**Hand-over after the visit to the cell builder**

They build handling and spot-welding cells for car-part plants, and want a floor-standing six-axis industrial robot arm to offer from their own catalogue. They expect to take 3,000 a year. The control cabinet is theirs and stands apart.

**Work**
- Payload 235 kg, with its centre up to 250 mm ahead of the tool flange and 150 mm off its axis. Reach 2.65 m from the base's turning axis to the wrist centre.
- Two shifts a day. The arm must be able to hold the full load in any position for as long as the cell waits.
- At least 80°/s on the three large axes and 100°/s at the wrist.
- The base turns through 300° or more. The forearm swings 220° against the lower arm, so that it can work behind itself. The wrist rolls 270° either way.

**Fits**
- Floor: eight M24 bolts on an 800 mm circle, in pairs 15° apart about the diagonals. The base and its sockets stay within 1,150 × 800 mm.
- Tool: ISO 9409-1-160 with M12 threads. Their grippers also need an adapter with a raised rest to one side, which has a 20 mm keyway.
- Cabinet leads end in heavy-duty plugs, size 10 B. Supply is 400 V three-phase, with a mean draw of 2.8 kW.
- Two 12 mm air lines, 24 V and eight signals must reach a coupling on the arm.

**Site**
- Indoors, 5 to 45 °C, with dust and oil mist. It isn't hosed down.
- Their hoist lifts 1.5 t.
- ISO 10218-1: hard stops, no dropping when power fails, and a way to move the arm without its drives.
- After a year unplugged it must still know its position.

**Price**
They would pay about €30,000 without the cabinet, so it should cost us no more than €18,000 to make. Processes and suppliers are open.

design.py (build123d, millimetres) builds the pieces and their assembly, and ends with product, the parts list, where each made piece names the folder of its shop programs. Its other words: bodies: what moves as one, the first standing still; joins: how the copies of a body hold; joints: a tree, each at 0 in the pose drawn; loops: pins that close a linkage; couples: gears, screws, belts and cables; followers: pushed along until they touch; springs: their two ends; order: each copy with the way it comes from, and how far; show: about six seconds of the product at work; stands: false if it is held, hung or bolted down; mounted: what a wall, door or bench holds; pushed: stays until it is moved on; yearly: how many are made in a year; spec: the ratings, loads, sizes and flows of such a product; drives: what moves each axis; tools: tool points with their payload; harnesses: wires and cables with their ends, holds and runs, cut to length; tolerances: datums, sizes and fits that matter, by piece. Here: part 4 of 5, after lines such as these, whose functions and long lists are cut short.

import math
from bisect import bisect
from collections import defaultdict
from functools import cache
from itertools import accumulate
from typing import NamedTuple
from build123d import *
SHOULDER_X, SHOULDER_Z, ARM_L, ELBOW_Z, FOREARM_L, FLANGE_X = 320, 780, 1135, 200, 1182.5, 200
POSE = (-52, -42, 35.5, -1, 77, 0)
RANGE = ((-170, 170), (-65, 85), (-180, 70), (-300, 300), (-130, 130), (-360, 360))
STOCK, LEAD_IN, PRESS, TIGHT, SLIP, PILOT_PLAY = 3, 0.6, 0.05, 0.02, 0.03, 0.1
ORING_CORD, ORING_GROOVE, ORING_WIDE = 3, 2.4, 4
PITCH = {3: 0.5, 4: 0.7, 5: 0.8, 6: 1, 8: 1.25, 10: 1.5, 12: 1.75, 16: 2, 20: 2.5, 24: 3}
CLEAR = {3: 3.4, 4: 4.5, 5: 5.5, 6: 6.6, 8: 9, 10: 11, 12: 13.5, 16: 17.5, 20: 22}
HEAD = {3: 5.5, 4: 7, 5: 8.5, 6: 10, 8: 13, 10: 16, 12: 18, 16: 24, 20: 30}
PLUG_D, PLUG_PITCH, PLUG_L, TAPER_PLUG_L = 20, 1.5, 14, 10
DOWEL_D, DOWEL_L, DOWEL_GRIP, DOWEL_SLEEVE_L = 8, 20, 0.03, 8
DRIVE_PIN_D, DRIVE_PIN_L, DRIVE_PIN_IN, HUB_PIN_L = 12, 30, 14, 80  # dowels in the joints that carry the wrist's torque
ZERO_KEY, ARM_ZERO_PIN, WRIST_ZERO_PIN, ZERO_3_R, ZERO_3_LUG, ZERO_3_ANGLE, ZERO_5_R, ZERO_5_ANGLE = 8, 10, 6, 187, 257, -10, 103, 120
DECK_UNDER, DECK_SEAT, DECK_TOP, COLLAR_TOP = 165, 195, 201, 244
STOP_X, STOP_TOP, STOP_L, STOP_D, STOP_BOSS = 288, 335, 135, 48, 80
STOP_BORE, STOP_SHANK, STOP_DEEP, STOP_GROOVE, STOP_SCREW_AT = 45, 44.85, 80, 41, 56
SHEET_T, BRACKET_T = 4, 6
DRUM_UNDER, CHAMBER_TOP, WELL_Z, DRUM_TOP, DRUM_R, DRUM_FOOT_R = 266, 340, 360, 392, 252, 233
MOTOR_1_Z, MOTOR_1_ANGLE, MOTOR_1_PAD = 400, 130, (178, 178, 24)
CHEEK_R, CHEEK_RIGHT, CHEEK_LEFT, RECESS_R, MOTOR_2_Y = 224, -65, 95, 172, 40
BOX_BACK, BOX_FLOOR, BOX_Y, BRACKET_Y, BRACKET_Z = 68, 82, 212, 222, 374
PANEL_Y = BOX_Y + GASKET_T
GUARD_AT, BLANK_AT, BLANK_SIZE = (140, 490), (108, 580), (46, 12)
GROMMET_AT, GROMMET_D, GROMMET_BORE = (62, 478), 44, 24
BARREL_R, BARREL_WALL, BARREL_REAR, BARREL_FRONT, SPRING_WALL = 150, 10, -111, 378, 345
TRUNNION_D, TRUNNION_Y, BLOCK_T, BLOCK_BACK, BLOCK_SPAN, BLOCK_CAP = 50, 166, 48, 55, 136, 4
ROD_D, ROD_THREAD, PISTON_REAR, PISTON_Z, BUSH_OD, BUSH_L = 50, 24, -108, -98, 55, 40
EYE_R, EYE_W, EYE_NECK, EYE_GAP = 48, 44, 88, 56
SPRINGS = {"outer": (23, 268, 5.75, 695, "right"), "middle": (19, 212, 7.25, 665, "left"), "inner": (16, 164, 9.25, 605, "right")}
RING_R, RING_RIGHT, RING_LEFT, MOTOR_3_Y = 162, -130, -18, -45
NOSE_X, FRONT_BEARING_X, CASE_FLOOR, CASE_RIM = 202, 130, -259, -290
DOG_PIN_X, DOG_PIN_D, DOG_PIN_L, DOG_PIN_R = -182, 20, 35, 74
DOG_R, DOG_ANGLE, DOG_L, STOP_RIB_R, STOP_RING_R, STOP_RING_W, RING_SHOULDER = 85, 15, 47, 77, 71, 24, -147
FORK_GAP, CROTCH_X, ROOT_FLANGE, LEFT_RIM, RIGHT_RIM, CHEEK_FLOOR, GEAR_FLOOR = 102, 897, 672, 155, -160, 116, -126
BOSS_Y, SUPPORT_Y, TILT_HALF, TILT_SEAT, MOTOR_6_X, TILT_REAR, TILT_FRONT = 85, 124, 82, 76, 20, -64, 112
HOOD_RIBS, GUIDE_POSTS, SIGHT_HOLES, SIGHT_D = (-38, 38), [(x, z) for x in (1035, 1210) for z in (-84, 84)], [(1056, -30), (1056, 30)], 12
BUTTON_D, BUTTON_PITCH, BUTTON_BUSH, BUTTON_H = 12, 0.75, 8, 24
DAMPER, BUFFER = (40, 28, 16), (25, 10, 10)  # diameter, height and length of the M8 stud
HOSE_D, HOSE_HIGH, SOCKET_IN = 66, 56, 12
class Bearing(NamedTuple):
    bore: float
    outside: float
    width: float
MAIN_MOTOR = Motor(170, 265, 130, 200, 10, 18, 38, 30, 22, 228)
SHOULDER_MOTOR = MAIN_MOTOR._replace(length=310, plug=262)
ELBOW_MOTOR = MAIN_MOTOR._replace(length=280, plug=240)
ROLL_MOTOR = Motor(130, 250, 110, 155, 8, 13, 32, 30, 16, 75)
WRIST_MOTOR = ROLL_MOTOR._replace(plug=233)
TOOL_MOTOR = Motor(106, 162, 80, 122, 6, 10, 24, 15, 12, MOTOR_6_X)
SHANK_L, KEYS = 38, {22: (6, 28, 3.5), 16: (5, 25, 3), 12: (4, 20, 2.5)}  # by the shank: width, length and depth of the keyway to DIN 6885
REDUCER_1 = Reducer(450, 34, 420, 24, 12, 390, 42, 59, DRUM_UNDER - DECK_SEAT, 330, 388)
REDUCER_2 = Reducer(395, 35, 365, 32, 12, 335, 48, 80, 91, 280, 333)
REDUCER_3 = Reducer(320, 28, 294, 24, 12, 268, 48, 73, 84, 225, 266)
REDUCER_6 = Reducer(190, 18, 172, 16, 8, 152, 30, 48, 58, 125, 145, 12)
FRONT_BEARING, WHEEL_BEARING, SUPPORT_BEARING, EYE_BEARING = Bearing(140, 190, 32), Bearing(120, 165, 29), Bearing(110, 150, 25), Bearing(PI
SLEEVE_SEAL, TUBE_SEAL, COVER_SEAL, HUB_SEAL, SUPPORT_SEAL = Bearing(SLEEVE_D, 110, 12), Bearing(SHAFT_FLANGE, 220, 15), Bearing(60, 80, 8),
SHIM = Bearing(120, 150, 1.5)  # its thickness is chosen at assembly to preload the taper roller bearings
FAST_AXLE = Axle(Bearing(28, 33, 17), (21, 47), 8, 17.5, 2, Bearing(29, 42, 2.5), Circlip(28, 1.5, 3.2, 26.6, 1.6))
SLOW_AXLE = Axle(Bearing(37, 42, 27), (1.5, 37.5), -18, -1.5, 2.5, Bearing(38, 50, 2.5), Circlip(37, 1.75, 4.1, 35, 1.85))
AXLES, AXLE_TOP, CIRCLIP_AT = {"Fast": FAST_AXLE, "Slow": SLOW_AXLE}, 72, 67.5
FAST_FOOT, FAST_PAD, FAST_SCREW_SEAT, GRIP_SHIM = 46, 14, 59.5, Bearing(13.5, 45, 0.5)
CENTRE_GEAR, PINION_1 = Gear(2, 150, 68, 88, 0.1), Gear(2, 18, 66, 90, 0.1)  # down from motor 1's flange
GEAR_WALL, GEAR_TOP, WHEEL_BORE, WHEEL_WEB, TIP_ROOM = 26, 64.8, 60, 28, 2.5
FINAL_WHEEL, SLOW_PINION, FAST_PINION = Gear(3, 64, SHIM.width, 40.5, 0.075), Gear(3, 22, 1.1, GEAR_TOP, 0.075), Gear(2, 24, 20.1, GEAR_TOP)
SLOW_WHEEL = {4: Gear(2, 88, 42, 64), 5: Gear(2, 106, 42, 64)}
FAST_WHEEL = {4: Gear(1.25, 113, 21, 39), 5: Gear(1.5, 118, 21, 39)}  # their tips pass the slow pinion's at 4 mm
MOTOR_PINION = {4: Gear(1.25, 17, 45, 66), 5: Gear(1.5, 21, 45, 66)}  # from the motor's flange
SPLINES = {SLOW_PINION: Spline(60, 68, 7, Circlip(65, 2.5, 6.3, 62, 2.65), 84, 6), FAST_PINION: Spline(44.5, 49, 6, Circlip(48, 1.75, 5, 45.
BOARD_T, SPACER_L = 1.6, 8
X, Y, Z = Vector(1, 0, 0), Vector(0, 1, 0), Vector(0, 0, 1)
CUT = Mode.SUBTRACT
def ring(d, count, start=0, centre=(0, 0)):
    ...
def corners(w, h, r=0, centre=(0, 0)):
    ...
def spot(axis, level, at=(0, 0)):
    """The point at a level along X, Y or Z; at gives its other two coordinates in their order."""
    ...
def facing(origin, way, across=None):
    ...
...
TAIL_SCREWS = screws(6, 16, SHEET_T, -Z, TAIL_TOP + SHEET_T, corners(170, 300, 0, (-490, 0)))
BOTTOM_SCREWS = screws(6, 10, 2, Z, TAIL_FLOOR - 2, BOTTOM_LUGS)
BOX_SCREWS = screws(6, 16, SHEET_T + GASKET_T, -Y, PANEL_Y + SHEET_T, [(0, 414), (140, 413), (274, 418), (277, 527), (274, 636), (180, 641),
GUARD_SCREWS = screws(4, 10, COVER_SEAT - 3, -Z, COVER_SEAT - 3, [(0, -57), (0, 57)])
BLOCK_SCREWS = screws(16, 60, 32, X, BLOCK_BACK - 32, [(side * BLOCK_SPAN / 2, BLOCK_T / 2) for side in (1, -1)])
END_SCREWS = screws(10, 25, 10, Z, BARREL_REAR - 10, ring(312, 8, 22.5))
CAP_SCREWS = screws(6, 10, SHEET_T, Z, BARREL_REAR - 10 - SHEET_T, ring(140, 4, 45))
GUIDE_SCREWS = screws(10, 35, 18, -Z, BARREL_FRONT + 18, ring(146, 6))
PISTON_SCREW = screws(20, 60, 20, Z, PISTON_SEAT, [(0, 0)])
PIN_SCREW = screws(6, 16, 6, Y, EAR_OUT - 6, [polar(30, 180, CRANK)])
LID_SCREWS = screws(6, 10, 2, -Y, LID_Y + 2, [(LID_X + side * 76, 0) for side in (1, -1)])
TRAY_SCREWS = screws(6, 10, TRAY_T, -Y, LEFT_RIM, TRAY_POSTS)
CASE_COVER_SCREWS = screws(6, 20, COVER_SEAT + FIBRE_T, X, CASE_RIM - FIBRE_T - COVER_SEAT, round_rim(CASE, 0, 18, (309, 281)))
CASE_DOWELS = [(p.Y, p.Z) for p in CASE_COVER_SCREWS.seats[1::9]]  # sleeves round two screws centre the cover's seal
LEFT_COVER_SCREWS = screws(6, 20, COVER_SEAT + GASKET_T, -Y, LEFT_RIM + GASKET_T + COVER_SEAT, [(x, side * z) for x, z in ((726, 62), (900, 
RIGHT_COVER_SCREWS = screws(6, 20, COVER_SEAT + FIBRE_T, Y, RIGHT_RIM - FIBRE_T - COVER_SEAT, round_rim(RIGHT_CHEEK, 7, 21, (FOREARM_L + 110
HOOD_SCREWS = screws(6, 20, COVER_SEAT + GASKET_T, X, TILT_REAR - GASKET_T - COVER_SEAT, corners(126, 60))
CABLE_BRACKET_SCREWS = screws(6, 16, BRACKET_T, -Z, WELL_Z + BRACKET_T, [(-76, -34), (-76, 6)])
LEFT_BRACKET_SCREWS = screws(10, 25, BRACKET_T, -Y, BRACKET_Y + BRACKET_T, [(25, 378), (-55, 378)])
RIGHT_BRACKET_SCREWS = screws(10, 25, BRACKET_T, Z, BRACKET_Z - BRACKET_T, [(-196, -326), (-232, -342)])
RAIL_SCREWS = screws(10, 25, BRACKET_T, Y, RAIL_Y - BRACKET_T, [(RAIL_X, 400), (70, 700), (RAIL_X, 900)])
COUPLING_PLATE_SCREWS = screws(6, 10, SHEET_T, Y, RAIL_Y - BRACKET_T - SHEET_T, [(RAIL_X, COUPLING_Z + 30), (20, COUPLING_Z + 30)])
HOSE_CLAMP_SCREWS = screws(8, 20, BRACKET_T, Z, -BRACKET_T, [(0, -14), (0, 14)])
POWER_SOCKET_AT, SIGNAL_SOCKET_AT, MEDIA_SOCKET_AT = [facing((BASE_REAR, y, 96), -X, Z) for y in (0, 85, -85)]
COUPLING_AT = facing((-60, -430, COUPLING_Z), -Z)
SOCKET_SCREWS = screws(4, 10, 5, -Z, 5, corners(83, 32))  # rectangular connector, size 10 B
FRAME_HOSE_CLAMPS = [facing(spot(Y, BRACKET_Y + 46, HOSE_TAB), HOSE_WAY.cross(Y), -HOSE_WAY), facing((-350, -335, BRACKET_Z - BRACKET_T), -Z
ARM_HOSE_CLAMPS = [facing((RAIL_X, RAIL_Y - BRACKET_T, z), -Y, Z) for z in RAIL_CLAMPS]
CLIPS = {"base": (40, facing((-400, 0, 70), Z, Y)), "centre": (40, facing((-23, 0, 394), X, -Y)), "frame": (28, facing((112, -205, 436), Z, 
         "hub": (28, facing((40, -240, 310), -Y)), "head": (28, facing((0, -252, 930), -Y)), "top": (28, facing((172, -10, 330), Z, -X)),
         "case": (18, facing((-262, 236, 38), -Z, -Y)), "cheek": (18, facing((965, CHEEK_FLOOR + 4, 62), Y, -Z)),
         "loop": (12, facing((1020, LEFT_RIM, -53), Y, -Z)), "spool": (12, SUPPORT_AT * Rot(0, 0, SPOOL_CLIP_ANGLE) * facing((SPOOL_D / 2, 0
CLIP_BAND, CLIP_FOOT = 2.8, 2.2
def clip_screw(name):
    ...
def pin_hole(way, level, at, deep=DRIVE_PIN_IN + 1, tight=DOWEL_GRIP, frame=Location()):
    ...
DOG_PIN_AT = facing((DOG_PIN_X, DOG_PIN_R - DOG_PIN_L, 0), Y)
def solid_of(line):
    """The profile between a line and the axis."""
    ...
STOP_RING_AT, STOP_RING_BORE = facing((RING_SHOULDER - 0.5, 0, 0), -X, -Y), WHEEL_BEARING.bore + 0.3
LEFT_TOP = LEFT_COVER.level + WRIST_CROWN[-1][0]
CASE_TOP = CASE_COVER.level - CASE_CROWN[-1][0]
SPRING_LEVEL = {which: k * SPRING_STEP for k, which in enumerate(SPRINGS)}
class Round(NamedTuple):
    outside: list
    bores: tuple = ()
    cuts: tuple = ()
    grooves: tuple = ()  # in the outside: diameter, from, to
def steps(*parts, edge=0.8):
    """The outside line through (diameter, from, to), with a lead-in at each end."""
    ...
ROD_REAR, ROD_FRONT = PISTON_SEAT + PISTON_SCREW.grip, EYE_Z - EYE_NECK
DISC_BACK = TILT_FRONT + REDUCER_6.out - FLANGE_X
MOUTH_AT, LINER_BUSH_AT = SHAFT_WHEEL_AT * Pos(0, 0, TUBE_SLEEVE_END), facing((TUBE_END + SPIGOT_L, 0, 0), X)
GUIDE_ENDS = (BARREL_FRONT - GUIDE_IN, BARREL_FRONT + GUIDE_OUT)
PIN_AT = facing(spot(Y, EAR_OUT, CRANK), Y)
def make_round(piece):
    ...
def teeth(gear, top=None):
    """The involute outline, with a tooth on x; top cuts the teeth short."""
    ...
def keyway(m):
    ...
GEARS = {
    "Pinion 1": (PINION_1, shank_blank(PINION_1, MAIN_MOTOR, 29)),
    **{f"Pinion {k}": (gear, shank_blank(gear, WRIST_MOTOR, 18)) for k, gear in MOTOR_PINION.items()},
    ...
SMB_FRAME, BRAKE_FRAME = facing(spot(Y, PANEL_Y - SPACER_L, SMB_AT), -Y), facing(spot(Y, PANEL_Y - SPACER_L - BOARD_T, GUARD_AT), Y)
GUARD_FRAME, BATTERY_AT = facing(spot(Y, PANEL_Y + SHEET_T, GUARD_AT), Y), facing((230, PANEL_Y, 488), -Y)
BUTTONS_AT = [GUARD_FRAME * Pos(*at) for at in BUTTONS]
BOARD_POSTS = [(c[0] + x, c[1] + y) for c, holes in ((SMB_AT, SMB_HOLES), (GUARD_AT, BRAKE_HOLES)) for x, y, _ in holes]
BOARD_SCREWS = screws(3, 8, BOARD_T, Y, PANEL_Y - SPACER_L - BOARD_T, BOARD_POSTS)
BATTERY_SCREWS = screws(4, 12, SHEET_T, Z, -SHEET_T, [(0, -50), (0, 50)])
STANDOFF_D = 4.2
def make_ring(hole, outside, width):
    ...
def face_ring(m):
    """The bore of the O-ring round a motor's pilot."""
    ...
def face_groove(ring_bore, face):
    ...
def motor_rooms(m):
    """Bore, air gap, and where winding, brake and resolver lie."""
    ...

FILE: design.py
@cache
def make_motor_inside(m, which):
    room, gap, (low, high), brake, resolver = motor_rooms(m)
    r, s, g = m.shaft / 2, room / 2, gap / 2
    profiles = {"stator": [(g + 5, low + 2), (s - 4, low + 2), (s - 4, low + 14), (s, low + 14), (s, high - 14), (s - 4, high - 14), (s - 4, high - 2), (g + 5, high - 2), (g + 5, high - 14), (g + 0.8, high - 14), (g + 0.8, low + 14), (g + 5, low + 14)],
                "rotor": [(0, resolver[0]), (r, resolver[0]), (r, low + 14), (g, low + 14), (g, high - 14), (r, high - 14), (r, m.stub), (m.socket / 2, m.stub), (m.socket / 2, m.stub - 40), (0, m.stub - 40)],
                "brake": tube(m.shaft + 0.2, room, *brake), "resolver": tube(m.shaft + 0.6, 2 * m.shaft, *resolver)}
    with BuildPart() as part:
        turn(profiles[which])
        if which == "rotor":
            wide, _, deep = KEYS[m.socket]
            slab(X, corners(wide + SLIP, SHANK_L, 0, (0, m.stub - SHANK_L / 2)), 0, m.socket / 2 - deep + wide + 0.3, mode=CUT)
    return part.part


INPUT_D, INPUT_END = {2: 30, 3: 30, 6: 18}, {2: 130, 3: 110, 6: 101}
DECK_RING = 210


def reducer_waist(r, play):
    """The line between case and carrier: two main bearings and the two cycloid discs between them."""
    inner, outer, middle = r.carrier / 2 + play, r.carrier / 2 + (r.body - r.carrier) / 5 + play, (r.front - r.back) / 2
    half = (r.front + r.back) / 5 + play
    return [(inner, middle - half - 10), (outer - 2, middle - half), (outer, middle - half), (outer, middle + half), (outer - 2, middle + half), (inner, middle + half + 10)]


def make_reducer_case(axis):
    r = REDUCER[axis]
    b, f, c = (r.body - TIGHT) / 2, r.flange / 2, r.carrier / 2 + 0.1
    with BuildPart() as case:
        turn([(c, -r.back), (b - 5, -r.back), (b - 5, -r.pilot), (b - 1, -r.pilot), (b, 1 - r.pilot), (b, 0),
              (f, 0), (f, r.thick - 1), (f - 1, r.thick), (b, r.thick), (b, r.front - 2), (b - 2, r.front), (c, r.front), *reducer_waist(r, 0.1)[::-1]])
        turn(tube(oring_bore(axis), r.flange, (-r.pilot - ORING_WIDE) / 2, (ORING_WIDE - r.pilot) / 2), mode=CUT)
        machine(CASE_SCREWS[r].through() + [h.within(REDUCER_AT[6]) for h in drilled(X, TILT_FRONT, [ZERO_6], WRIST_ZERO_PIN + 1, r.thick) if axis == 6])
    return case.part


def output_threads(axis):
    return OUTPUT_SCREWS[axis].within(OUTPUT_AT[axis]).threads()


def make_reducer_carrier(axis):
    r = REDUCER[axis]
    c, pilot = (r.carrier - SLIP) / 2, (r.carrier - PILOT_PLAY) / 2
    inside = [(56, r.out), (56, -10), (66.1, -10), (66.1, -17.9), (72.1, -17.9), (72.1, -32.1), (66.1, -32.1), (66.1, 2 - r.back)] if axis == 1 else [(0, r.out), (0, r.out - 30), (INPUT_D[axis] / 2 + 0.1, r.out - 30), (INPUT_D[axis] / 2 + 0.1, 2 - r.back)]
    with BuildPart() as carrier:
        turn([(c, 2 - r.back), *reducer_waist(r, -SLIP / 2), (c, r.front), (pilot, r.front + 1), (pilot, r.out - 1), (pilot - 1, r.out), *inside])
        if axis == 1:
            turn(face_groove(DECK_RING, r.out), mode=CUT)
        machine([*output_threads(axis), *drilled(Z, 2 - r.back, ring(0.68 * r.carrier, 3), 0.22 * r.carrier, r.back / 2, "flat")])
        if axis == 6:
            machine([pin_hole(-X, TILT_FRONT + r.out, DISC_PIN, tight=0).within(OUTPUT_AT[6])])
    return carrier.part


def make_input_gear(axis):
    m = MOTOR[axis]
    return make_round(Round(steps((m.socket + TIGHT, m.stub - SHANK_L, m.stub), (INPUT_D[axis], m.stub, INPUT_END[axis])), cuts=[keyway(m)]))


def make_key(m):
    wide, length, _ = KEYS[m.socket]
    with BuildPart() as key:
        with BuildSketch():
            SlotOverall(length, wide)
        extrude(amount=wide)
    return key.part


def make_dowel(d, length):
    return make_round(Round(steps((d + 0.01, 0, length), edge=d / 10)))


def make_centre_gear():
    with BuildPart() as gear:
        extrude(teeth(CENTRE_GEAR), CENTRE_GEAR.high - CENTRE_GEAR.low, Z)
        turn(tube(0, 132, CENTRE_GEAR.high, MOTOR_1_Z - DRUM_UNDER - 10.1))
        turn(tube(0, 144, MOTOR_1_Z - DRUM_UNDER - 32, MOTOR_1_Z - DRUM_UNDER - 18))
        turn(tube(0, 112, 60, 130), mode=CUT)
    return gear.part


@cache
def make_bearing_ring(b, outer):
    """One ring of a taper roller bearing; the inner one has the rollers, and the outer one's back lies on z = 0."""
    r, s, h = b.bore / 2, b.outside / 2, (b.outside - b.bore) / 2
    race = [(r + 0.62 * h, 0.06 * b.width), (r + 0.84 * h, 0.8 * b.width)]
    with BuildPart() as part:
        if outer:
            turn([(race[0][0] + 0.04, 0), (s - 1, 0), (s, 1), (s, race[1][1]), *[(x + 0.04, z) for x, z in race[::-1]]])
        else:
            turn([(r, 0.03 * b.width), (r + 0.3 * h, 0.03 * b.width), *race, (r + 0.48 * h, 0.87 * b.width), (r + 0.48 * h, b.width), (r + 1, b.width), (r, b.width - 1)])
    return part.part


def make_eye_ring(outer):
    r, s, w = EYE_BEARING.bore / 2, EYE_BEARING.outside / 2, EYE_BEARING.width / 2
    play = 0.04 * outer
    with BuildPart() as part:
        turn([(s if outer else r, -w), (s if outer else r, w), (33 + play, w), (35.5 + play, 0, 30), (33 + play, -w)])
    return part.part


def make_seal(b):
    r, s, w = b.bore / 2, b.outside / 2, b.width
    with BuildPart() as seal:
        turn([(r + 2, 0), (s - 0.6, 0), (s, 1), (s, w), (s - 2.5, w), (s - 2.5, 0.3 * w), (r + 4, 0.3 * w), (r + 4, 0.92 * w), (r + 2, 0.92 * w), (r, 0.72 * w), (r + 2, 0.3 * w)])
    return seal.part


def oring_bore(axis):
    return REDUCER[axis].body - 2 * ORING_GROOVE


def make_oring(ring_bore):
    with BuildPart() as part:
        Torus((ring_bore + ORING_CORD) / 2, ORING_CORD / 2)
    return part.part


@cache
def make_screw(d, length, head=None, high=None):
    head, high = head or HEAD[d], high or d
    with BuildPart() as screw:
        turn([(0, -length), (d / 2 - 0.5, -length), (d / 2, 0.5 - length), (d / 2, 0), (head / 2, 0), (head / 2, 0.9 * high), (head / 2 - 0.09 * high, high), (0, high)])
        with BuildSketch(Plane.XY.offset(high)):
            RegularPolygon({3: 2.5, 4: 3, 6: 5, 8: 6, 10: 8, 12: 10, 16: 14, 20: 17 if high == d else 10}[d] / 2, 6, major_radius=False)
        extrude(amount=-0.55 * d, mode=CUT)
    return screw.part


def make_taper_plug():
    with BuildPart() as plug:
        turn(solid_of(steps((PLUG_D, -TAPER_PLUG_L, 0))))
        with BuildSketch():
            RegularPolygon(5, 6, major_radius=False)
        extrude(amount=-5, mode=CUT)
    return plug.part


def make_thrust_washer(a):
    b, chamfer = a.washer, a.fillet - 0.4
    with BuildPart() as washer:
        turn([(b.bore / 2, chamfer), (b.bore / 2 + chamfer, 0), (b.outside / 2, 0), (b.outside / 2, b.width), (b.bore / 2, b.width)])
    return washer.part


def make_circlip(c):
    r, lug = c.groove / 2, c.back + 1.5
    with BuildPart() as circlip:
        with BuildSketch():
            with Locations((-0.2 * c.back, 0)):
                Circle(r + 0.8 * c.back)
            with Locations((r + lug / 2 - 0.5, 0)):
                RectangleRounded(lug, 2 * lug + 2, 1.5)
                Rectangle(2 * lug, 2, mode=CUT)
                with GridLocations(0, lug + 2, 1, 2):
                    Circle(lug / 5, mode=CUT)
            Circle(r, mode=CUT)
        extrude(amount=c.thick)
    return circlip.part


def make_damper(d, high, stud_l):
    with BuildPart() as damper:
        turn([(0, -stud_l), (4, -stud_l), (4, 0), (d / 2, 0), (d / 2, high, high / 7), (0, high)])
    return damper.part


def make_clip(d):
    r = d / 2 + CLIP_BAND
    with BuildPart() as clip:
        turn(tube(0, 2 * r, -7.5, 7.5), Y, (0, r))
        slab(Z, [(-2, -7.5), (d / 2 + 16.5, -7.5, 6), (d / 2 + 16.5, 7.5, 6), (-2, 7.5)], 0, CLIP_FOOT)
        turn(tube(0, d, -8, 8), Y, (0, r), mode=CUT)
        machine(drilled(Z, 0, [(d / 2 + 9, 0)], 6.4, 3))
    return clip.part


def make_hose_clamp():
    with BuildPart() as clamp:
        turn(tube(0, 104, -18, 18, 3), X, (0, HOSE_HIGH))
        slab(Z, corners(36, 50, 4), 0, 20)
        slab(X, corners(122, 22, 5, (0, HOSE_HIGH)), -12, 12)
        turn(tube(0, 74, -20, 20), X, (0, HOSE_HIGH), mode=CUT)
        machine(HOSE_CLAMP_SCREWS.threads(15))
    return clamp.part


def make_hose_collar():
    r = HOSE_D / 2
    with BuildPart() as collar:
        turn([(r, -50), (41, -50, 3), (44, -18), (37, -18), (37, 18), (44, 18), (44, 42, 2), (40, 44), (40, 48), (43, 50, 2), (42, 66, 3), (r, 66)], X, (0, HOSE_HIGH))
    return collar.part


def make_socket():
    with BuildPart() as socket:
        slab(Z, corners(93, 43, 4), 0, 5)
        slab(Z, corners(73, 43, 4), 5, 29)
        slab(Z, corners(57, 33, 3), -SOCKET_IN, 0)
        slab(Z, corners(65, 35, 3), 14, 30, mode=CUT)
        machine(SOCKET_SCREWS.through())
    return socket.part


def make_battery():
    with BuildPart() as battery:
        slab(Z, corners(52, 112, 5), 0, 12)
        slab(Z, corners(50, 86, 5), 12, 30, edge=(0, 4))
        machine(BATTERY_SCREWS.threads())
    return battery.part


def make_push_button():
    with BuildPart() as button:
        turn([(0, -SHEET_T - SPACER_L), (8, -SHEET_T - SPACER_L), (8, -SHEET_T), (BUTTON_D / 2, -SHEET_T), (BUTTON_D / 2, BUTTON_BUSH), (5.3, BUTTON_BUSH), (5.3, BUTTON_H, 1.5), (0, BUTTON_H)])
    return button.part


def make_button_nut():
    with BuildPart() as nut:
        with BuildSketch():
            RegularPolygon(9, 6, major_radius=False)
            Circle(BUTTON_D / 2, mode=CUT)
        extrude(amount=6)
    return nut.part


def make_grommet(hole, wall, inside=0):
    """The head lies on z = 0, and the bead snaps out behind the wall."""
    r, s = inside / 2, hole / 2
    with BuildPart() as grommet:
        turn([(r, -wall - 3), (s - 1, -wall - 3), (s + 0.8, -wall), (s, -wall), (s, 0), (1.2 * s, 0), (1.2 * s, 0.2 * s, 0.1 * s), (r, 0.2 * s)])
    return grommet.part


def make_blanking_plug():
    w, h = BLANK_SIZE
    with BuildPart() as plug:
        slab(Z, corners(w + 6, h + 6, 7), 0, 3, edge=(0, 1.5))
        slab(Z, corners(w, h, 4), -SHEET_T, 0)
        lofted(Z, [(-SHEET_T - 2, corners(w - 2, h - 2, 3)), (-SHEET_T, corners(w + 1.6, h + 1.6, 4.8))])
    return plug.part


def make_standoff():
    return make_ring(3, STANDOFF_D, SHEET_T + SPACER_L)


def make_board(size, holes):
    with BuildPart() as board:
        with BuildSketch():
            Rectangle(*size)
            with Locations(*[h[:2] for h in holes]):
                Circle(1.6, mode=CUT)
        extrude(amount=BOARD_T)
    return board.part


# ================================================================ the parts list, in the order of assembly
PIECES, PLACES, BODIES, JOINS = {}, defaultdict(list), defaultdict(list), []
ORANGE = "#e8661c paint"
LINK = {"base": BASE, "frame": FRAME, "lower arm": ARM, "elbow": ELBOW, "upper arm": TUBE, "tilt": TILT, "flange": DISC, "balancer": BARREL, "balancer rod": ROD}
CHAIN = list(LINK)[:7]


def made(material, finish):
    return {"material": material, "finish": finish}


def bought(name, finish, material, grams, holes=()):
    threads = [{"male": False, "d": h.d, "pitch": h.pitch, "from": h.at, "to": h.at + h.way * h.thread} for h in holes]
    return {"bought": name, "finish": finish, "material": material, "grams": round(grams), **({"threads": threads} if threads else {})}


def copies(name, entry, on, places=(Location(),), frame=None):
    """Enters a piece, places copies of it on a body, and gives their names."""
    PIECES[name] = entry if "bought" in entry else {"folder": name.lower().replace(" ", "_"), **entry}
    first = len(PLACES[name])
    PLACES[name] += [(LINK[on] if frame is None else frame) * at for at in places]
    names = [f"{name}-{k + 1}" for k in range(first, len(PLACES[name]))]
    BODIES[on] += names
    return names


def put(names, frame, way, travel, pressed=None):
    JOINS.extend([name, pressed, "press"] for name in names if pressed)
    return {"put": names, "from": heading(frame, way), "travel": travel}


def led(names, frame, *moves):
    return {"put": names, "path": [heading(frame, move) for move in moves]}


def fit(name, entry, on, way, travel, places=(Location(),), pressed=None):
    return put(copies(name, entry, on, places), LINK[on], way, travel, pressed)


PAINTED_OVER = {(6, 16), (8, 25), (8, 30), (10, 35), (12, 50), (12, 55), (16, 50), (16, 60)}
LOCKED = {(6, 10), (6, 20), (8, 70), (10, 25), (10, 45), (12, 25), (12, 30), (12, 35), (12, 45), (12, 70), (12, 100), (20, 60)}  # short screws, and those that turn, hold a gasket or reach into oil


def fasten(on, fasteners, *moves):
    d, length, _, way, seats = fasteners
    entry = {"bought": f"ISO4762 M{d}x{length}", "finish": ORANGE if (d, length) in PAINTED_OVER else "blackened steel"}
    names = copies(f"Screw M{d}x{length}" + " with thread lock" * ((d, length) in LOCKED), entry, on, [facing(p, -way) for p in seats])
    return led(names, LINK[on], *moves) if moves else put(names, LINK[on], -way, length + 2)


def group(name, *inside):
    return {"group": name, "steps": list(inside)}


def stud(d, pitch, length):
    return {"threads": [{"male": True, "d": d, "pitch": pitch, "from": [0, 0, 0], "to": [0, 0, -length]}]}


PLUG_THREAD = stud(PLUG_D, PLUG_PITCH, PLUG_L)
PLUGS = {"Oil plug": {**bought("magnetic screw plug DIN908 M20x1.5 with captive seal, steel, hexagon socket 10", "blackened steel", "steel", 42), **PLUG_THREAD},
         "Taper oil plug": {**bought("magnetic taper plug DIN906 M20x1.5, steel, hexagon socket 10", "zinc steel", "steel", 20), **stud(PLUG_D, PLUG_PITCH, TAPER_PLUG_L)}}


def cap(on, at):
    return fit("Screw cap", {**bought("sealing screw cap M20x1.5, 42 across", "black plastic", "PA6", 20), **PLUG_THREAD}, on, heading(at, Z), 20, [at])


def plugs(on, ports, name="Taper oil plug"):
    return [fit(name, PLUGS[name], on, -way, 25, [facing(at, -way)]) for at, way, _ in ports]


def dampers(on, places, name="Damper", size=DAMPER, kind="rubber buffer"):
    d, high, stud_l = size
    entry = {**bought(f"{kind} {d} x {high}, one stud M8", "black rubber", "rubber", d * d * (high + 16) / 1000), **stud(8, PITCH[8], stud_l)}
    return [fit(name, entry, on, heading(at, Z), 20, [at]) for at in places]


CLIPPED = {}


def clip(on, name, *moves):
    d, at = CLIPS[name]
    names = copies(f"Cable clip {d}", bought(f"rubber-lined cable clamp {d} x 15", "black rubber", "steel", d), on, [at])
    centre = LINK[on] * at * Pos(0, 0, d / 2 + CLIP_BAND)
    CLIPPED[name] = {"by": names[0], "at": centre.position, "along": heading(centre, Y)}
    return [led(names, LINK[on], *(moves or [heading(at, Z) * 60])), fasten(on, clip_screw(name))]


def size_of(b):
    return f"{b.bore} x {b.outside} x {b.width}"


def ring_grams(b, share):
    return share * 7.85e-3 * math.pi / 4 * (b.outside ** 2 - b.bore ** 2) * b.width


def seal(name, b, on, at, way, housing):
    return fit(name, bought(f"rotary shaft seal {size_of(b)}, type A, nbr", "black rubber", "rubber", ring_grams(b, 0.28)), on, way, 60, [at], housing)


def taper_bearing(name, code, b, frame, fixed, turning, shaft):
    outer, inner = [bought(f"taper roller bearing {code}, {size_of(b)}", "ground steel", "bearing steel 100Cr6", ring_grams(b, share)) for share in (0.24, 0.52)]
    rings = copies(f"{name} outer ring", outer, fixed, frame=frame) + copies(f"{name} inner ring", inner, turning, frame=frame)
    JOINS.append([rings[1], shaft, "press"])
    return rings


def dowel(name, d, length, at, way, pressed, on="upper arm"):
    return fit(name, bought(f"hardened dowel pin {d} m6 x {length}, steel, ISO 8734", "ground steel", "steel", ring_grams(Bearing(0, d, length), 1)), on, way, length, [at], pressed)


def drive_pin(on, at, pressed):
    """Pressed into a face; the frame's z stands on it."""
    return dowel("Drive dowel", DRIVE_PIN_D, DRIVE_PIN_L, at * Pos(0, 0, -DRIVE_PIN_IN), heading(at, Z), pressed, on)


def circlip(name, c, on, frame, low, way):
    entry = {**bought(f"circlip DIN471 {c.shaft} x {c.thick}", "blackened steel", "spring steel", 0.02 * c.shaft * c.thick * c.back), "flexible": True}
    return put(copies(name, entry, on, [Pos(0, 0, low + (c.wide - c.thick) / 2)], frame), frame, way, 20)


MOTOR_KIND = {MAIN_MOTOR: ("Main", "AC servo motor 400 V 5 kW 26 N m, 3300 rpm, with resolver and 24 V brake 35 N m", 25000),
              SHOULDER_MOTOR: ("Shoulder", "AC servo motor 400 V 5.8 kW 32 N m, 3700 rpm, with resolver and 24 V brake 55 N m", 30000),
              ELBOW_MOTOR: ("Elbow", "AC servo motor 400 V 5.4 kW 28 N m, 3700 rpm, with resolver and 24 V brake 40 N m", 26500),
              ROLL_MOTOR: ("Roll", "AC servo motor 400 V 3.2 kW 20 N m, 2400 rpm, with resolver and 24 V brake 24 N m", 14000),
              WRIST_MOTOR: ("Wrist", "AC servo motor 400 V 3.2 kW 20 N m, 2400 rpm, with resolver and 24 V brake 24 N m, rear socket", 14000),
              TOOL_MOTOR: ("Tool", "AC servo motor 400 V 1.8 kW 8 N m, 3300 rpm, with resolver and 24 V brake 10 N m", 5000)}
MOTOR_ON = {1: "frame", 2: "frame", 3: "elbow", 4: "elbow", 5: "upper arm", 6: "tilt"}
RATIO = {1: 23, 2: 243, 3: 243, 6: 101}
REDUCER_KIND = {1: ("hollow cycloidal reducer, 4900 N m, with main bearings for 34000 N m, ratio 23 from its centre gear", 98000),
                2: ("cycloidal reducer, 7000 N m, with main bearings for 15000 N m, ratio 243", 92000),
                3: ("cycloidal reducer, 5600 N m, with main bearings for 12000 N m, ratio 243", 56000),
                6: ("cycloidal reducer, 784 N m, with main bearings for 2150 N m, ratio 101", 10000)}
IRON, COVER, GEAR_STEEL = made("ductile iron", ORANGE), made("aluminium A380", ORANGE), made("case-hardening steel 16MnCr5", "ground steel")
SHAFT_STEEL, PAINTED_SHEET, ZINC_SHEET, GASKET = made("alloy steel 42CrMo4", "steel"), made("mild steel S235", ORANGE), made("mild steel S235", "zinc steel"), made("rubber NBR", "black rubber")
HOSE_SHEET, SLEEVE_STEEL, BARE_IRON = made("structural steel S355", "zinc steel"), made("steel C45", "blackened steel"), made("ductile iron", "cast iron")
GLIDE = made("acetal (POM)", "black plastic")
OIL_GASKET = made("card", "#3c4246 plastic")
SOCKET = bought("heavy-duty connector size 10 B, bulkhead housing with modular insert, 500 V", "grey paint", "aluminium", 190)


def oring(ring_bore, on, at, level, way):
    return put(copies(f"O-ring {ring_bore:.0f}", {"bought": f"ORING {ring_bore:g}x{ORING_CORD}"}, on, [at * Pos(0, 0, level)]), LINK[on] * at, way, 80)


IN_GROOVE = ORING_CORD / 2 - ORING_GROOVE


def reducer(axis, case_on, carrier_on):
    """The reducer with its O-rings, built aside."""
    name, grams = REDUCER_KIND[axis]
    unit = copies(f"Reducer {axis} case", bought(name, ORANGE, "alloy steel", 0.34 * grams), case_on, [REDUCER_AT[axis]])
    unit += copies(f"Reducer {axis} carrier", bought(name, "ground steel", "alloy steel", 0.62 * grams, output_threads(axis)), carrier_on, [OUTPUT_AT[axis]])
    if axis == 1:
        unit += copies("Reducer 1 centre gear", bought(name, "ground steel", "alloy steel", 9000), "centre gear", frame=CENTRE_FRAME)
    deck = [oring(DECK_RING, carrier_on, OUTPUT_AT[1], REDUCER_1.out + IN_GROOVE, Z)] if axis == 1 else []
    return group(f"reducer {axis}", {"put": unit}, oring(oring_bore(axis), case_on, REDUCER_AT[axis], -REDUCER[axis].pilot / 2, -Z), *deck)


def motor(axis, spin=None, travel=120):
    """The motor with its keyed pinion or input gear, built aside, then screwed on; spin is the rotor's frame where it has to mesh."""
    m, on = MOTOR[axis], MOTOR_ON[axis]
    (kind, name, grams), frame, rotor = MOTOR_KIND[m], LINK[on] * MOTOR_AT[axis], f"rotor {axis}"
    spin, (wide, length, _) = frame if spin is None else spin, KEYS[m.socket]
    parts = (("case", ORANGE, "aluminium", 0.38), ("stator", "copper", "copper and steel", 0.24), ("brake", "blackened steel", "steel", 0.1), ("resolver", "steel", "steel", 0.02), ("rotor", "ground steel", "steel", 0.26))
    unit = [c for part, finish, material, share in parts
            for c in copies(f"{kind} motor {part}", bought(name, finish, material, share * grams), rotor if part == "rotor" else on, frame=spin if part == "rotor" else frame)]
    if axis in INPUT_D:
        gear = copies(f"Reducer {axis} input gear", bought(REDUCER_KIND[axis][0], "ground steel", "alloy steel", 0.005 * INPUT_D[axis] ** 2 * INPUT_END[axis]), rotor, frame=spin)
    else:
        gear = copies(f"Pinion {axis}", GEAR_STEEL, rotor, frame=spin)
    key = copies(f"Key {wide}", bought(f"parallel key DIN6885 A {wide} x {wide} x {length}, steel C45", "steel", "steel", wide * wide * length / 130), rotor, [facing(keyway(m).at, X, Z)], spin)
    DRIVEN[axis] = [unit[1], unit[-1]]
    JOINS.append([gear[0], unit[-1], "press"])
    return [group(f"pinion {axis}", {"put": gear}, put(key, spin, X, 15, gear[0])),
            group(f"motor {axis}", {"put": unit}, put([f"@pinion {axis}"], spin, Z, 45), oring(face_ring(m), on, MOTOR_AT[axis], IN_GROOVE, Z)),
            put([f"@motor {axis}"], frame, -Z, travel), fasten(on, MOTOR_SCREWS[m].moved(MOTOR_AT[axis]), *SCREW_WAYS.get(axis, ()))]


DRIVEN, MESHES = {}, {}
SCREW_WAYS = {4: [X * 280, Y * 250], 5: [Y * 340]}  # along the flutes of these motors
CENTRE_FRAME = FRAME * facing((0, 0, MOTOR_1_Z), -Z)
PINION_1_XY = (MOTOR_1_XY[0], -MOTOR_1_XY[1])


def gear_train(axis):
    """The two axles, the final wheel, the two compound gears, and the motor."""
    on, driven = CHAIN[axis - 1], CHAIN[axis]
    frame, turned_by = LINK[on] * CASE_AT[axis], -POSE[axis - 1]
    slow = meshed(FINAL_WHEEL, (0, 0), turned_by, SLOW_PINION, SLOW_AT[axis])
    fast = meshed(SLOW_WHEEL[axis], SLOW_AT[axis], slow, FAST_PINION, FAST_AT[axis])
    pinion = meshed(FAST_WHEEL[axis], FAST_AT[axis], fast, MOTOR_PINION[axis], PINION_AT[axis])
    wheel = copies("Final wheel", GEAR_STEEL, driven, frame=frame * Rot(0, 0, turned_by))
    foot, shim = FAST_FOOT_AT[axis], bought(f"diamond-coated friction shim {size_of(GRIP_SHIM)}", "steel", "spring steel", ring_grams(GRIP_SHIM, 1))
    axles = [put(copies("Fast friction shim", shim, on, [Pos(*foot, FAST_AXLE.sole)], frame), frame, Z, 70),
             drive_pin(on, SLOW_AXLE_AT[axis] * Pos(*FOOT_PIN, SLOW_AXLE.sole), "Elbow housing-1" if axis == 4 else "Wrist fork-1")]
    stands = {"Fast": CASE_AT[axis] * Pos(*FAST_AT[axis]) * Rot(0, 0, bearing_of(FAST_AT[axis], foot)), "Slow": SLOW_AXLE_AT[axis]}
    gears, retainers = [put(wheel, frame, Z, 110), fasten(driven, WHEEL_SCREWS[axis].moved(SHAFT_WHEEL_AT if axis == 4 else TILT_WHEEL_AT))], []
    MESHES[axis] = [f"Pinion {axis}-1"]
    for name, at, angle, way in (("Fast", FAST_AT[axis], fast, -Z), ("Slow", SLOW_AT[axis], slow, Z)):
        here, gear, a, (small_gear, blank) = frame * Pos(*at) * Rot(0, 0, angle), f"{name.lower()} gear {axis}", AXLES[name], GEARS[f"{name} pinion"]
        cage = bought(f"needle roller and cage bearing K {size_of(a.needles)}", "steel", "bearing steel", ring_grams(a.needles, 0.65))
        washer = bought(f"hardened thrust washer {size_of(a.washer)}, chamfered", "ground steel", "spring steel", ring_grams(a.washer, 1))
        small, large = copies(f"{name} pinion", GEAR_STEEL, gear, frame=here), copies(f"{name} wheel {axis}", GEAR_STEEL, gear, frame=here)
        axles += [fit(f"{name} axle", GEAR_STEEL, on, heading(CASE_AT[axis], Z), 70, [stands[name]]), fasten(on, AXLE_SCREWS[axis][name]),
                  put(copies(f"{name} thrust washer", washer, on, [Pos(0, 0, a.shoulder)], here), here, Z, 80)]
        gears += [group(gear, {"put": small}, put(large, here, way, 45, small[0]), circlip(f"{name} wheel circlip", SPLINES[small_gear].circlip, gear, here, blank.grooves[0][1], way),
                        *[put(copies(f"{name} needle bearing", cage, gear, [Pos(0, 0, z)], here), here, side, 45) for z, side in zip(a.levels, (-Z, Z))]),
                  put([f"@{gear}"], here, Z, 80)]
        retainers += [put(copies(f"{name} thrust washer", washer, on, [Pos(0, 0, GEAR_TOP + 0.15)], here), here, Z, 20), circlip(f"{name} circlip", a.circlip, on, here, CIRCLIP_AT, Z)]
        MESHES[axis] += large + small
    MESHES[axis] += wheel
    return axles + gears + retainers + motor(axis, frame * Pos(*PINION_AT[axis], -GEAR_WALL) * Rot(0, 0, pinion), 340 if axis == 5 else 80)


def wheel_bearing(axis, shaft):
    """The bearing under a final wheel, and its shim."""
    on, driven = CHAIN[axis - 1], CHAIN[axis]
    frame = LINK[on] * CASE_AT[axis]
    shim = bought(f"shim ring DIN988 {size_of(SHIM)}", "steel", "steel", ring_grams(SHIM, 1))
    return [put(taper_bearing("Wheel bearing", 32924, WHEEL_BEARING, frame * Pos(0, 0, -WHEEL_BEARING.width), on, driven, shaft), frame, Z, 80),
            put(copies("Preload shim", shim, driven, frame=frame), frame, Z, 60)]


def hose_clamp(on, at, collar=True):
    name = "conduit clamp NW 56 with end sleeve"
    unit = copies("Hose clamp", bought(name, "black plastic", "PA6-GF30", 260, HOSE_CLAMP_SCREWS.threads(15)), on, [at])
    unit += copies("Hose collar", bought(name, "#c8283c plastic", "PA6", 180), on, [at]) if collar else []
    return [put(unit, LINK[on] * at, Z, 30), fasten(on, HOSE_CLAMP_SCREWS.moved(at))]


def socket(on, at):
    return [fit("Socket", SOCKET, on, heading(at, Z), 30, [at]), fasten(on, SOCKET_SCREWS.moved(at), heading(at, Z) * 60, Y * -300)]


def first(name, entry, on, places=(Location(),)):
    return {"put": copies(name, entry, on, places)}

BUSH = bought(f"wrapped composite bush {ROD_D} x {BUSH_OD} x {BUSH_L}", "bronze", "steel, bronze and PTFE", 120)
EYE_ROLLERS = bought(f"spherical roller bearing 22208, sealed, {size_of(EYE_BEARING)}", "ground steel", "bearing steel 100Cr6", 270)
ROD_STEEL = {**made("hardened shaft steel", "chrome"), "threads": [{"male": True, "d": ROD_THREAD, "pitch": PITCH[ROD_THREAD], "from": [0, 0, ROD_FRONT + 5], "to": [0, 0, ROD_FRONT + 30]}]}
EYE_IRON = {**IRON, "threads": [{"male": False, "d": ROD_THREAD, "pitch": PITCH[ROD_THREAD], "from": [-EYE_NECK, 0, 0], "to": [35 - EYE_NECK, 0, 0]}]}
EYE_AT = facing((0, 0, EYE_Z), -Y, Z)
STOP_BUFFER = ("Stop buffer", BUFFER, "polyurethane buffer, 92 Shore A,")
PUSH_BUTTON = {**bought("panel push button 12 mm, momentary, tall cap, IP67 with panel seal, 24 V 4 A, solder pins", "black plastic", "PA6", 8),
               "threads": [{"male": True, "d": BUTTON_D, "pitch": BUTTON_PITCH, "from": [0, 0, -2], "to": [0, 0, BUTTON_BUSH]}]}
# Seals, bushes and clinch standoffs are sold oversize, and drawn at the size of the bore that they are pressed into
# The oil of the six gearboxes and the grease of the support bearing go in last, and are no pieces
# Cable clamps stand in the order with their screws, but are closed last, round the harness
ORDER = [
    # base, frame and axis 1
    first("Base", IRON, "base"),
    fit("Base sleeve", SLEEVE_STEEL, "base", Z, 60, [Pos(0, 0, DECK_SEAT)], "Base-1"),
    cap("base", BASE_CAP_AT), *plugs("base", BASE_PLUGS), *dampers("base", BASE_BUFFERS, *STOP_BUFFER), fit("Earth screw", {"bought": "ISO4762 M6x10"}, "base", Z, 15, [Pos(EARTH_SCREW.seats[0])]), *clip("base", "base", Z * 10, X * -90, Z * 130),
    reducer(1, "frame", "base"),
    group("frame", first("Frame", IRON, "frame"), put(["@reducer 1"], FRAME, -Z, 90), fasten("frame", CASE_SCREWS[REDUCER_1].moved(REDUCER_AT[1])),
          fit("Stop pin", made("mild steel S235", ORANGE), "frame", -Z, 90, [Pos(STOP_X, 0, STOP_TOP)]),
          fit("Stop screw with thread lock", {"bought": "ISO4026 M8x20"}, "frame", X, 25, [facing((STOP_X + STOP_GROOVE / 2 + 20, 0, STOP_TOP + STOP_SCREW_AT), X)])),
    put(["@frame"], FRAME, Z, 200), fasten("base", OUTPUT_SCREWS[1]), fit("Bottom plate", ZINC_SHEET, "base", -Z, 40), fasten("base", BOTTOM_SCREWS),
    seal("Sleeve seal", SLEEVE_SEAL, "frame", facing((0, 0, WELL_Z - 1), -Z), Z, "Frame-1"),
    fit("Cable bracket", ZINC_SHEET, "frame", Z, 60), fasten("frame", CABLE_BRACKET_SCREWS), *clip("frame", "centre", Z * 60), *clip("frame", "frame"),
    *motor(1, CENTRE_FRAME * Pos(*PINION_1_XY) * Rot(0, 0, meshed(CENTRE_GEAR, (0, 0), 0, PINION_1, PINION_1_XY))),
    *plugs("frame", FRAME_PLUGS, "Oil plug"), *plugs("frame", WELL_PLUGS), *dampers("frame", FRAME_DAMPERS), cap("frame", BOX_CAP_AT),
    # axis 2 and the lower arm
    reducer(2, "frame", "lower arm"), put(["@reducer 2"], FRAME, -Y, 130), fasten("frame", CASE_SCREWS[REDUCER_2].moved(REDUCER_AT[2])),
    fit("Lower arm", IRON, "lower arm", -Y, 80), fasten("lower arm", OUTPUT_SCREWS[2]), *motor(2, travel=150),
    *clip("lower arm", "hub", Y * -10, Z * -230, Y * -120), *clip("lower arm", "head", Y * -10, Z * 200, Y * -100), *dampers("lower arm", ARM_DAMPERS), cap("lower arm", ARM_CAP_AT),
    # wrist, built and set as a unit; flange sealant under the tilt hub isn't drawn
    reducer(6, "tilt", "flange"),
    group("tilt", first("Tilt housing", IRON, "tilt"), put(["@reducer 6"], TILT, X, 50), fasten("tilt", CASE_SCREWS[REDUCER_6].moved(REDUCER_AT[6])), *motor(6, travel=200), *plugs("tilt", TILT_PLUGS),
          fit("Motor cover gasket", GASKET, "tilt", -X, 100), fit("Motor cover", COVER, "tilt", -X, 100), fasten("tilt", HOOD_SCREWS)),
    group("tilt hub", first("Tilt hub", SHAFT_STEEL, "tilt", [TILT_WHEEL_AT]),
          dowel("Hub dowel", DRIVE_PIN_D, HUB_PIN_L, TILT_WHEEL_AT * Pos(*WHEEL_PIN, GEAR_FLOOR + TILT_SEAT - DRIVE_PIN_IN), -Y, "Tilt hub-1", "tilt")),
    group("support shaft", first("Support shaft", SHAFT_STEEL, "tilt", [SUPPORT_AT]),
          put(taper_bearing("Support bearing", 32922, SUPPORT_BEARING, TILT * SUPPORT_AT * Pos(0, 0, -SUPPORT_BEARING.width), "upper arm", "tilt", "Support shaft-1"), TUBE, -Y, 70)),
    group("tool flange", first("Tool flange", SLEEVE_STEEL, "flange", [TOOL_FACE]),
          drive_pin("flange", facing(spot(X, FLANGE_X + DISC_BACK + DRIVE_PIN_L - 2 * DRIVE_PIN_IN, DISC_PIN), -X), "Tool flange-1")),
    group("wrist", first("Wrist fork", IRON, "upper arm"), *dampers("upper arm", FORK_BUFFERS, *STOP_BUFFER), cap("upper arm", FORK_CAP_AT), *plugs("upper arm", FORK_PLUGS), *clip("upper arm", "cheek"),
          seal("Hub seal", HUB_SEAL, "upper arm", facing((FOREARM_L, -BOSS_Y, 0), -Y), -Y, "Wrist fork-1"), seal("Support seal", SUPPORT_SEAL, "upper arm", facing((FOREARM_L, BOSS_Y + 1, 0), Y), Y, "Wrist fork-1"),
          put(["@tilt"], TUBE, X, 260), put(["@tilt hub"], TILT, -Y, 115), *wheel_bearing(5, "Tilt hub-1"),
          put(["@support shaft"], TILT, Y, 90), fasten("tilt", SUPPORT_SCREWS.moved(SUPPORT_AT)), *clip("tilt", "spool", Y * 60), *gear_train(5),
          fit("Right wrist gasket", OIL_GASKET, "upper arm", -Y, 60), fit("Right wrist cover", COVER, "upper arm", -Y, 60), fasten("upper arm", RIGHT_COVER_SCREWS),
          put(["@tool flange"], DISC, X, 20), fasten("flange", OUTPUT_SCREWS[6])),
    # elbow housing with shaft, tube and the gears of axis 4; flange sealant between shaft and tube isn't drawn
    group("arm tube", first("Arm tube", IRON, "upper arm"), *[dowel("Dowel", DOWEL_D, DOWEL_L, facing(at - X * DOWEL_L / 2, X), way, "Arm tube-1") for at, way in ((WRIST_DOWEL, X), (SHAFT_DOWEL, -X))],
          fit("Liner bush", GLIDE, "upper arm", X, 30, [LINER_BUSH_AT], "Arm tube-1"), put(["@wrist"], TUBE, X, 30), fasten("upper arm", WRIST_SCREWS, X * -480), fit("Arm shaft", BARE_IRON, "upper arm", -X, 20), fasten("upper arm", SHAFT_SCREWS),
          put(taper_bearing("Front bearing", 32928, FRONT_BEARING, ELBOW * facing((FRONT_BEARING_X, 0, ELBOW_Z), X), "elbow", "upper arm", "Arm shaft-1"), ELBOW, -X, 440),
          put(copies("Stop ring", BARE_IRON, "stop ring", [STOP_RING_AT], TUBE), TUBE, -X, 130), dowel("Dog pin", DOG_PIN_D, DOG_PIN_L, DOG_PIN_AT, Y, "Arm shaft-1")),
    reducer(3, "elbow", "lower arm"),
    group("cable liner", first("Liner mouth", GLIDE, "upper arm", [MOUTH_AT]), fit("Cable liner", GLIDE, "upper arm", X, 25, pressed="Liner mouth-1")),
    group("elbow", first("Elbow housing", IRON, "elbow"), seal("Tube seal", TUBE_SEAL, "elbow", facing((NOSE_X - 4, 0, ELBOW_Z), -X), X, "Elbow housing-1"), put(["@arm tube"], ELBOW, X, 480),
          *wheel_bearing(4, "Arm shaft-1"), fit("Tube sleeve", SLEEVE_STEEL, "upper arm", -X, 80, [SHAFT_WHEEL_AT], "Arm shaft-1"),
          drive_pin("upper arm", SHAFT_WHEEL_AT * Pos(*WHEEL_PIN, WHEEL_FACE), "Arm shaft-1"), *gear_train(4),
          fit("Dowel sleeve", bought(f"dowel sleeve {DOWEL_D} x {CLEAR[6]} x {DOWEL_SLEEVE_L}", "steel", "steel", 1), "elbow", -X, 20, [facing(spot(X, CASE_RIM - DOWEL_SLEEVE_L / 2 - 0.5, at), X) for at in CASE_DOWELS], "Elbow housing-1"),
          fit("Gear cover gasket", OIL_GASKET, "elbow", -X, 80), fit("Gear cover", COVER, "elbow", -X, 80), fasten("elbow", CASE_COVER_SCREWS),
          seal("Cover seal", COVER_SEAL, "elbow", facing((CASE_TOP + 1, 0, ELBOW_Z), X), -X, "Gear cover-1"), put(["@cable liner"], TUBE, -X, 1020),
          *plugs("elbow", ELBOW_PLUGS, "Oil plug"), *plugs("elbow", CASE_PLUGS), *clip("elbow", "top"), *clip("elbow", "case"), put(["@reducer 3"], ELBOW, -Y, 110), fasten("elbow", CASE_SCREWS[REDUCER_3].moved(REDUCER_AT[3]))),
    put(["@elbow"], ELBOW, Y, 90), fasten("lower arm", OUTPUT_SCREWS[3]), *motor(3),
    group("rod guide", first("Rod guide", IRON, "balancer"), *[fit("Bush", BUSH, "balancer", way, 45, [Pos(0, 0, z)], "Rod guide-1") for z, way in ((GUIDE_ENDS[0], -Z), (GUIDE_ENDS[1] - BUSH_L, Z))]),
    group("piston", first("Pull rod", ROD_STEEL, "balancer rod"), fit("Piston", BARE_IRON, "balancer rod", -Z, 20), fasten("balancer rod", PISTON_SCREW)),
    group("rod eye", first("Rod eye", EYE_IRON, "balancer rod", [EYE_AT]),
          put(copies("Eye bearing outer ring", EYE_ROLLERS, "balancer rod", [EYE_AT]) + copies("Eye bearing inner ring", EYE_ROLLERS, "lower arm", frame=ROD * EYE_AT), ROD, -Y, 40)),
    *[group(f"bearing block {k}", first("Bearing block", IRON, "frame", [at]), fit("Bush", BUSH, "frame", -heading(at, Z), 45, [at], f"Bearing block-{k}")) for k, at in enumerate(BLOCKS_AT, 1)],
    group("balancer", first("Balancer barrel", IRON, "balancer"),
          *[fit("Trunnion", SHAFT_STEEL, "balancer", Y * side, 30, [facing(Y * side * TRUNNION_Y, Y * side)], "Balancer barrel-1") for side in (1, -1)],
          put(["@rod guide"], BARREL, Z, 180), fasten("balancer", GUIDE_SCREWS),
          *[fit(f"{which.title()} spring", made("spring steel", "black paint"), "balancer", -Z, 480, [Pos(0, 0, SPRING_WALL + SPRING_LEVEL[which] - SPRING_L)]) for which in SPRINGS],
          put(["@piston"], BARREL, -Z, 660), put(["@rod eye"], BARREL, Z, 35),
          fit("End plate", PAINTED_SHEET, "balancer", -Z, 20), fasten("balancer", END_SCREWS), fit("End cap", PAINTED_SHEET, "balancer", -Z, 20), fasten("balancer", CAP_SCREWS),
          put(["@bearing block 1"], FRAME, Y, 45), put(["@bearing block 2"], FRAME, -Y, 45)),
    put(["@balancer"], FRAME, -X, 750), *[fasten("frame", BLOCK_SCREWS.moved(at)) for at in BLOCKS_AT],
    fit("Eye pin", made("alloy steel 42CrMo4", ORANGE), "lower arm", -Y, 120, [PIN_AT]), fasten("lower arm", PIN_SCREW),
    # tool hose fittings, connectors, boards and covers; the covers of tail and tube have only jacketed cables behind them, and no gaskets
    group("left bracket", first("Left hose bracket", HOSE_SHEET, "frame"), *hose_clamp("frame", FRAME_HOSE_CLAMPS[0])), put(["@left bracket"], FRAME, Y, 40), fasten("frame", LEFT_BRACKET_SCREWS),
    group("right bracket", first("Right hose bracket", HOSE_SHEET, "frame"), *hose_clamp("frame", FRAME_HOSE_CLAMPS[1])), put(["@right bracket"], FRAME, -Y, 80), fasten("frame", RIGHT_BRACKET_SCREWS),
    group("hose rail", first("Hose rail", HOSE_SHEET, "lower arm"), *hose_clamp("lower arm", ARM_HOSE_CLAMPS[0]), *hose_clamp("lower arm", ARM_HOSE_CLAMPS[1], collar=False),
          fit("Coupling plate", ZINC_SHEET, "lower arm", -Y, 20), fasten("lower arm", COUPLING_PLATE_SCREWS), *socket("lower arm", COUPLING_AT)),
    put(["@hose rail"], ARM, -Y, 40), fasten("lower arm", RAIL_SCREWS),
    fit("Connector plate", PAINTED_SHEET, "base", -X, 20), fasten("base", PLATE_SCREWS), *[step for at in (POWER_SOCKET_AT, SIGNAL_SOCKET_AT, MEDIA_SOCKET_AT) for step in socket("base", at)],
    group("adapter", first("Adapter plate", made("aluminium 6061-T6", "aluminium"), "flange", [TOOL_FACE]), fit("Centring ring", SLEEVE_STEEL, "flange", -X, 20, [TOOL_FACE], "Adapter plate-1"),
          drive_pin("flange", TOOL_FACE * facing((*TOOL_PIN, 0), -Z), "Adapter plate-1")),
    put(["@adapter"], DISC, X, 20), fasten("flange", ADAPTER_SCREWS.moved(TOOL_FACE)),
    fit("Adapter block", made("aluminium 6061-T6", "#74787a paint"), "flange", X, 20, [TOOL_FACE]), fasten("flange", JAW_SCREWS.moved(TOOL_FACE)),
    fit("Cable grommet", bought(f"split sealing grommet for a {GROMMET_D} mm hole, IP67", "black rubber", "rubber", 38), "frame", Y, 140, [facing(spot(Y, BOX_FLOOR, GROMMET_AT), Y)]),
    group("board cover", first("Board cover", PAINTED_SHEET, "frame"),
          fit("Push button", PUSH_BUTTON, "frame", -Y, 40, BUTTONS_AT), fit("Button nut", {"bought": f"ISO4035 M{BUTTON_D}x{BUTTON_PITCH}", "finish": "blackened steel"}, "frame", Y, 30, BUTTONS_AT),
          fit("Blanking plug", bought("blind rubber grommet, oblong, 46 x 12", "black rubber", "rubber", 8), "frame", Y, 20, [facing(spot(Y, PANEL_Y + SHEET_T, BLANK_AT), Y)]),
          fit("Standoff", {"bought": f"STANDOFF M3x{SHEET_T + SPACER_L}"}, "frame", Y, 20, [facing(spot(Y, PANEL_Y + SHEET_T, at), -Y) for at in BOARD_POSTS], "Board cover-1"),
          fit("Measurement board", made("FR4", "green"), "frame", -Y, 20, [SMB_FRAME]), fit("Brake release board", made("FR4", "green"), "frame", -Y, 20, [BRAKE_FRAME]), fasten("frame", BOARD_SCREWS),
          fit("Battery", bought("lithium battery pack 3.6 V 7.8 Ah, protected, in its holder", "black plastic", "ABS", 180, BATTERY_SCREWS.threads()), "frame", -Y, 20, [BATTERY_AT]), fasten("frame", BATTERY_SCREWS.moved(BATTERY_AT))),
    fit("Board cover gasket", GASKET, "frame", Y, 20), put(["@board cover"], FRAME, Y, 60), fasten("frame", BOX_SCREWS), fit("Button guard", made("ABS", "black plastic"), "frame", Y, 30, [GUARD_FRAME]), fasten("frame", GUARD_SCREWS.moved(GUARD_FRAME)),
    fit("Rear cover", PAINTED_SHEET, "base", Z, 20), fasten("base", TAIL_SCREWS),
    fit("Tube lid", made("mild steel S235", "#3c4246 paint"), "upper arm", Y, 20), fasten("upper arm", LID_SCREWS),
    fit("Cable tray", ZINC_SHEET, "upper arm", Y, 40), fasten("upper arm", TRAY_SCREWS), *clip("upper arm", "loop"),
    fit("Left wrist gasket", GASKET, "upper arm", Y, 40), fit("Left wrist cover", COVER, "upper arm", Y, 40), fasten("upper arm", LEFT_COVER_SCREWS),
    fit("Cover plug", bought(f"blind rubber grommet for a {SIGHT_D} mm hole", "black rubber", "rubber", 1), "upper arm", Y, 20, [facing(spot(Y, LEFT_TOP, at), Y) for at in SIGHT_HOLES]),
]
JOINS += [[*pair, "press"] for pair in (("Eye bearing outer ring-1", "Rod eye-1"), ("Tilt hub-1", "Tilt housing-1"), ("Support shaft-1", "Tilt housing-1"), ("Liner mouth-1", "Tube sleeve-1"))]


# ================================================================ motion
def hinge(name, on, moves, frame, axis=Z, **more):
    return {"name": name, "type": "hinge", "on": on, "moves": moves, "at": frame.position, "axis": heading(frame, axis), **more}


def tilt_of(angle):
    return math.degrees(math.atan2(to_eye(angle).Z, to_eye(angle).X))


# Axes 1 to 5 meet a stop a few degrees past their range.
JOINTS = [hinge(f"axis {k + 1}", CHAIN[k], CHAIN[k + 1], LINK[CHAIN[k + 1]] * Pos(at), axis, range=[end - POSE[k] for end in RANGE[k]])
          for k, (axis, at) in enumerate(((Z, Z * DRUM_UNDER), (Y, Y * CHEEK_RIGHT), (Y, Y * RING_RIGHT), (X, X * 0), (Y, Y * 0), (X, X * TILT_FRONT)))]
JOINTS += [hinge(f"rotor {k}", on, f"rotor {k}", LINK[on] * MOTOR_AT[k]) for k, on in MOTOR_ON.items()]
JOINTS += [hinge(f"{name} gear {k}", CHAIN[k - 1], f"{name} gear {k}", LINK[CHAIN[k - 1]] * CASE_AT[k] * Pos(*at[k], 20)) for k in (4, 5) for name, at in (("slow", SLOW_AT), ("fast", FAST_AT))]
JOINTS += [hinge("centre gear", "frame", "centre gear", CENTRE_FRAME * Pos(0, 0, CENTRE_GEAR.high)), hinge("stop ring", "upper arm", "stop ring", TUBE * STOP_RING_AT * Pos(0, 0, STOP_RING_W / 2), range=[-155, 155]),
           hinge("balancer", "frame", "balancer", BARREL, Y, range=[tilt_of(POSE[1]) - tilt_of(RANGE[1][1]) - 1, tilt_of(POSE[1]) - tilt_of(RANGE[1][0]) + 1]),
           {"name": "balancer rod", "type": "slide", "on": "balancer", "moves": "balancer rod", "at": (BARREL * Pos(0, 0, BARREL_FRONT)).position, "axis": heading(BARREL, Z), "range": [-STROKE - 1, to_eye(RANGE[1][1]).length - EYE_Z - STROKE + 1]}]
COUPLES = [{"follows": "centre gear", "drive": "axis 1", "ratio": RATIO[1], "between": ["Reducer 1 centre gear-1", "Reducer 1 carrier-1"], "unit": True},
           {"follows": "rotor 1", "drive": "centre gear", "ratio": -CENTRE_GEAR.teeth / PINION_1.teeth, "between": ["Pinion 1-1", "Reducer 1 centre gear-1"]}]
COUPLES += [{"follows": f"rotor {k}", "drive": f"axis {k}", "ratio": RATIO[k] * (-1 if k == 2 else 1), "between": [f"Reducer {k} input gear-1", f"Reducer {k} carrier-1"], "unit": True} for k in INPUT_D]
COUPLES += [{"follows": follows, "drive": drive, "ratio": wheel.teeth / pinion.teeth * (1 if wheel is FINAL_WHEEL else -1), "between": MESHES[k][n:n + 2]} for k in (4, 5) for follows, drive, wheel, pinion, n in (
    (f"slow gear {k}", f"axis {k}", FINAL_WHEEL, SLOW_PINION, 4), (f"fast gear {k}", f"slow gear {k}", SLOW_WHEEL[k], FAST_PINION, 2), (f"rotor {k}", f"fast gear {k}", FAST_WHEEL[k], MOTOR_PINION[k], 0))]
# Rated and peak torque in N m: motor times ratio, less 15% in a cycloidal reducer and 1.5% in a spur stage. The balancer adds up to 7,600 at axis 2, and leaves its drive 6,570 at worst.
# Axis 3 is rated by its reducer; the level forearm asks 5,420 of it. Both sums have the payload's centre 300 off the flange.
TORQUE = ((4150, 10000), (6600, 16000), (5600, 14000), (1350, 2700), (1350, 2700), (680, 1600))


# ================================================================ wiring
# The controller stands in a cabinet of its own; its cables end at the three sockets of the base.
# 400 V, three phases from each of its six drives (10, 12, 12, 6.5, 6.5 and 4 A rms over a work cycle): power socket, one screened cable to each motor.
# Protective earth: power socket, one core to each motor and one wire to a screw of its own in the base. All fuses are in the controller.
# 24 V 5 A for the buttons and 24 V 5 A to release all brakes: signal socket, brake release board, one pair to each brake.
# 24 V 0.2 A and RS-485: signal socket, measurement board, one screened cable to each resolver and thermistor.
# 3.6 V from the battery keeps the turn counts, at 0.4 mA for two years. The controller's stop buttons cut the drives and the brakes' release.
MOTOR_AMPS, MOTOR_MM2, BRAKE_AMPS = (10, 12, 12, 6.5, 6.5, 4), (2.5, 4, 2.5, 1.5, 1.5, 0.5), (0.9, 1.1, 0.9, 0.7, 0.7, 0.5)
THIN_WALLED = (3, 5, 6)  # motors whose cables have PTFE cores; those of the wrist bear 279 degrees of twist a metre, and axis 4 gives them 275 at most
COLOURS = ("white", "brown", "green", "yellow", "grey", "pink", "blue", "red")


def resolver_nets(axis):
    return [f"{pair}_{side}" for pair in ("EXC_A" if axis < 4 else "EXC_B", f"SIN{axis}", f"COS{axis}") for side in "PN"] + [f"PTC{axis}", "GND"]


def points(frame, *places):
    return [(frame * Pos(place)).position for place in places]


def motor_end(axis):
    m = MOTOR[axis]
    frame = LINK[MOTOR_ON[axis]] * MOTOR_AT[axis] * Pos(m.flange / 2, 0, -m.plug)
    angled = {"exit": heading(FRAME, -Y), "row": Z} if axis == 1 else {}
    plug = {"by": "Mini-Fit 2x7"} if axis == 6 else {"by": "M23 14", "amps": 28, "mm2": 4}  # motor 6 lies sealed in, and has a low 600 V plug
    threaded = {"fitted_in_place": True} if axis > 4 else {}  # the crimped contacts go through the liner first, and then into their housing
    return {"on": DRIVEN[axis][0].replace("stator", "case"), **plug, "at": frame.position, "out": heading(frame, X), "row": heading(frame, Y), "keyed": "by the length of its branch", **angled, **threaded}


def socket_end(copy, plate, frame, pins):
    return {"on": plate, "drawn": copy, "by": f"heavy-duty {pins}", "at": (frame * Pos(0, 0, -SOCKET_IN)).position, "out": heading(frame, -Z), "row": heading(frame, X), "fitted_in_place": True}


def breakout(frame, at, along):
    return {"at": (frame * Pos(at)).position, "along": heading(frame, Vector(along).normalized())}


def behind(name, way, length):
    return {"at": CLIPPED[name]["at"] + way * length, "along": way}


def collar(copy, frame):
    return {"by": copy, **breakout(frame, (0, 0, HOSE_HIGH), X)}
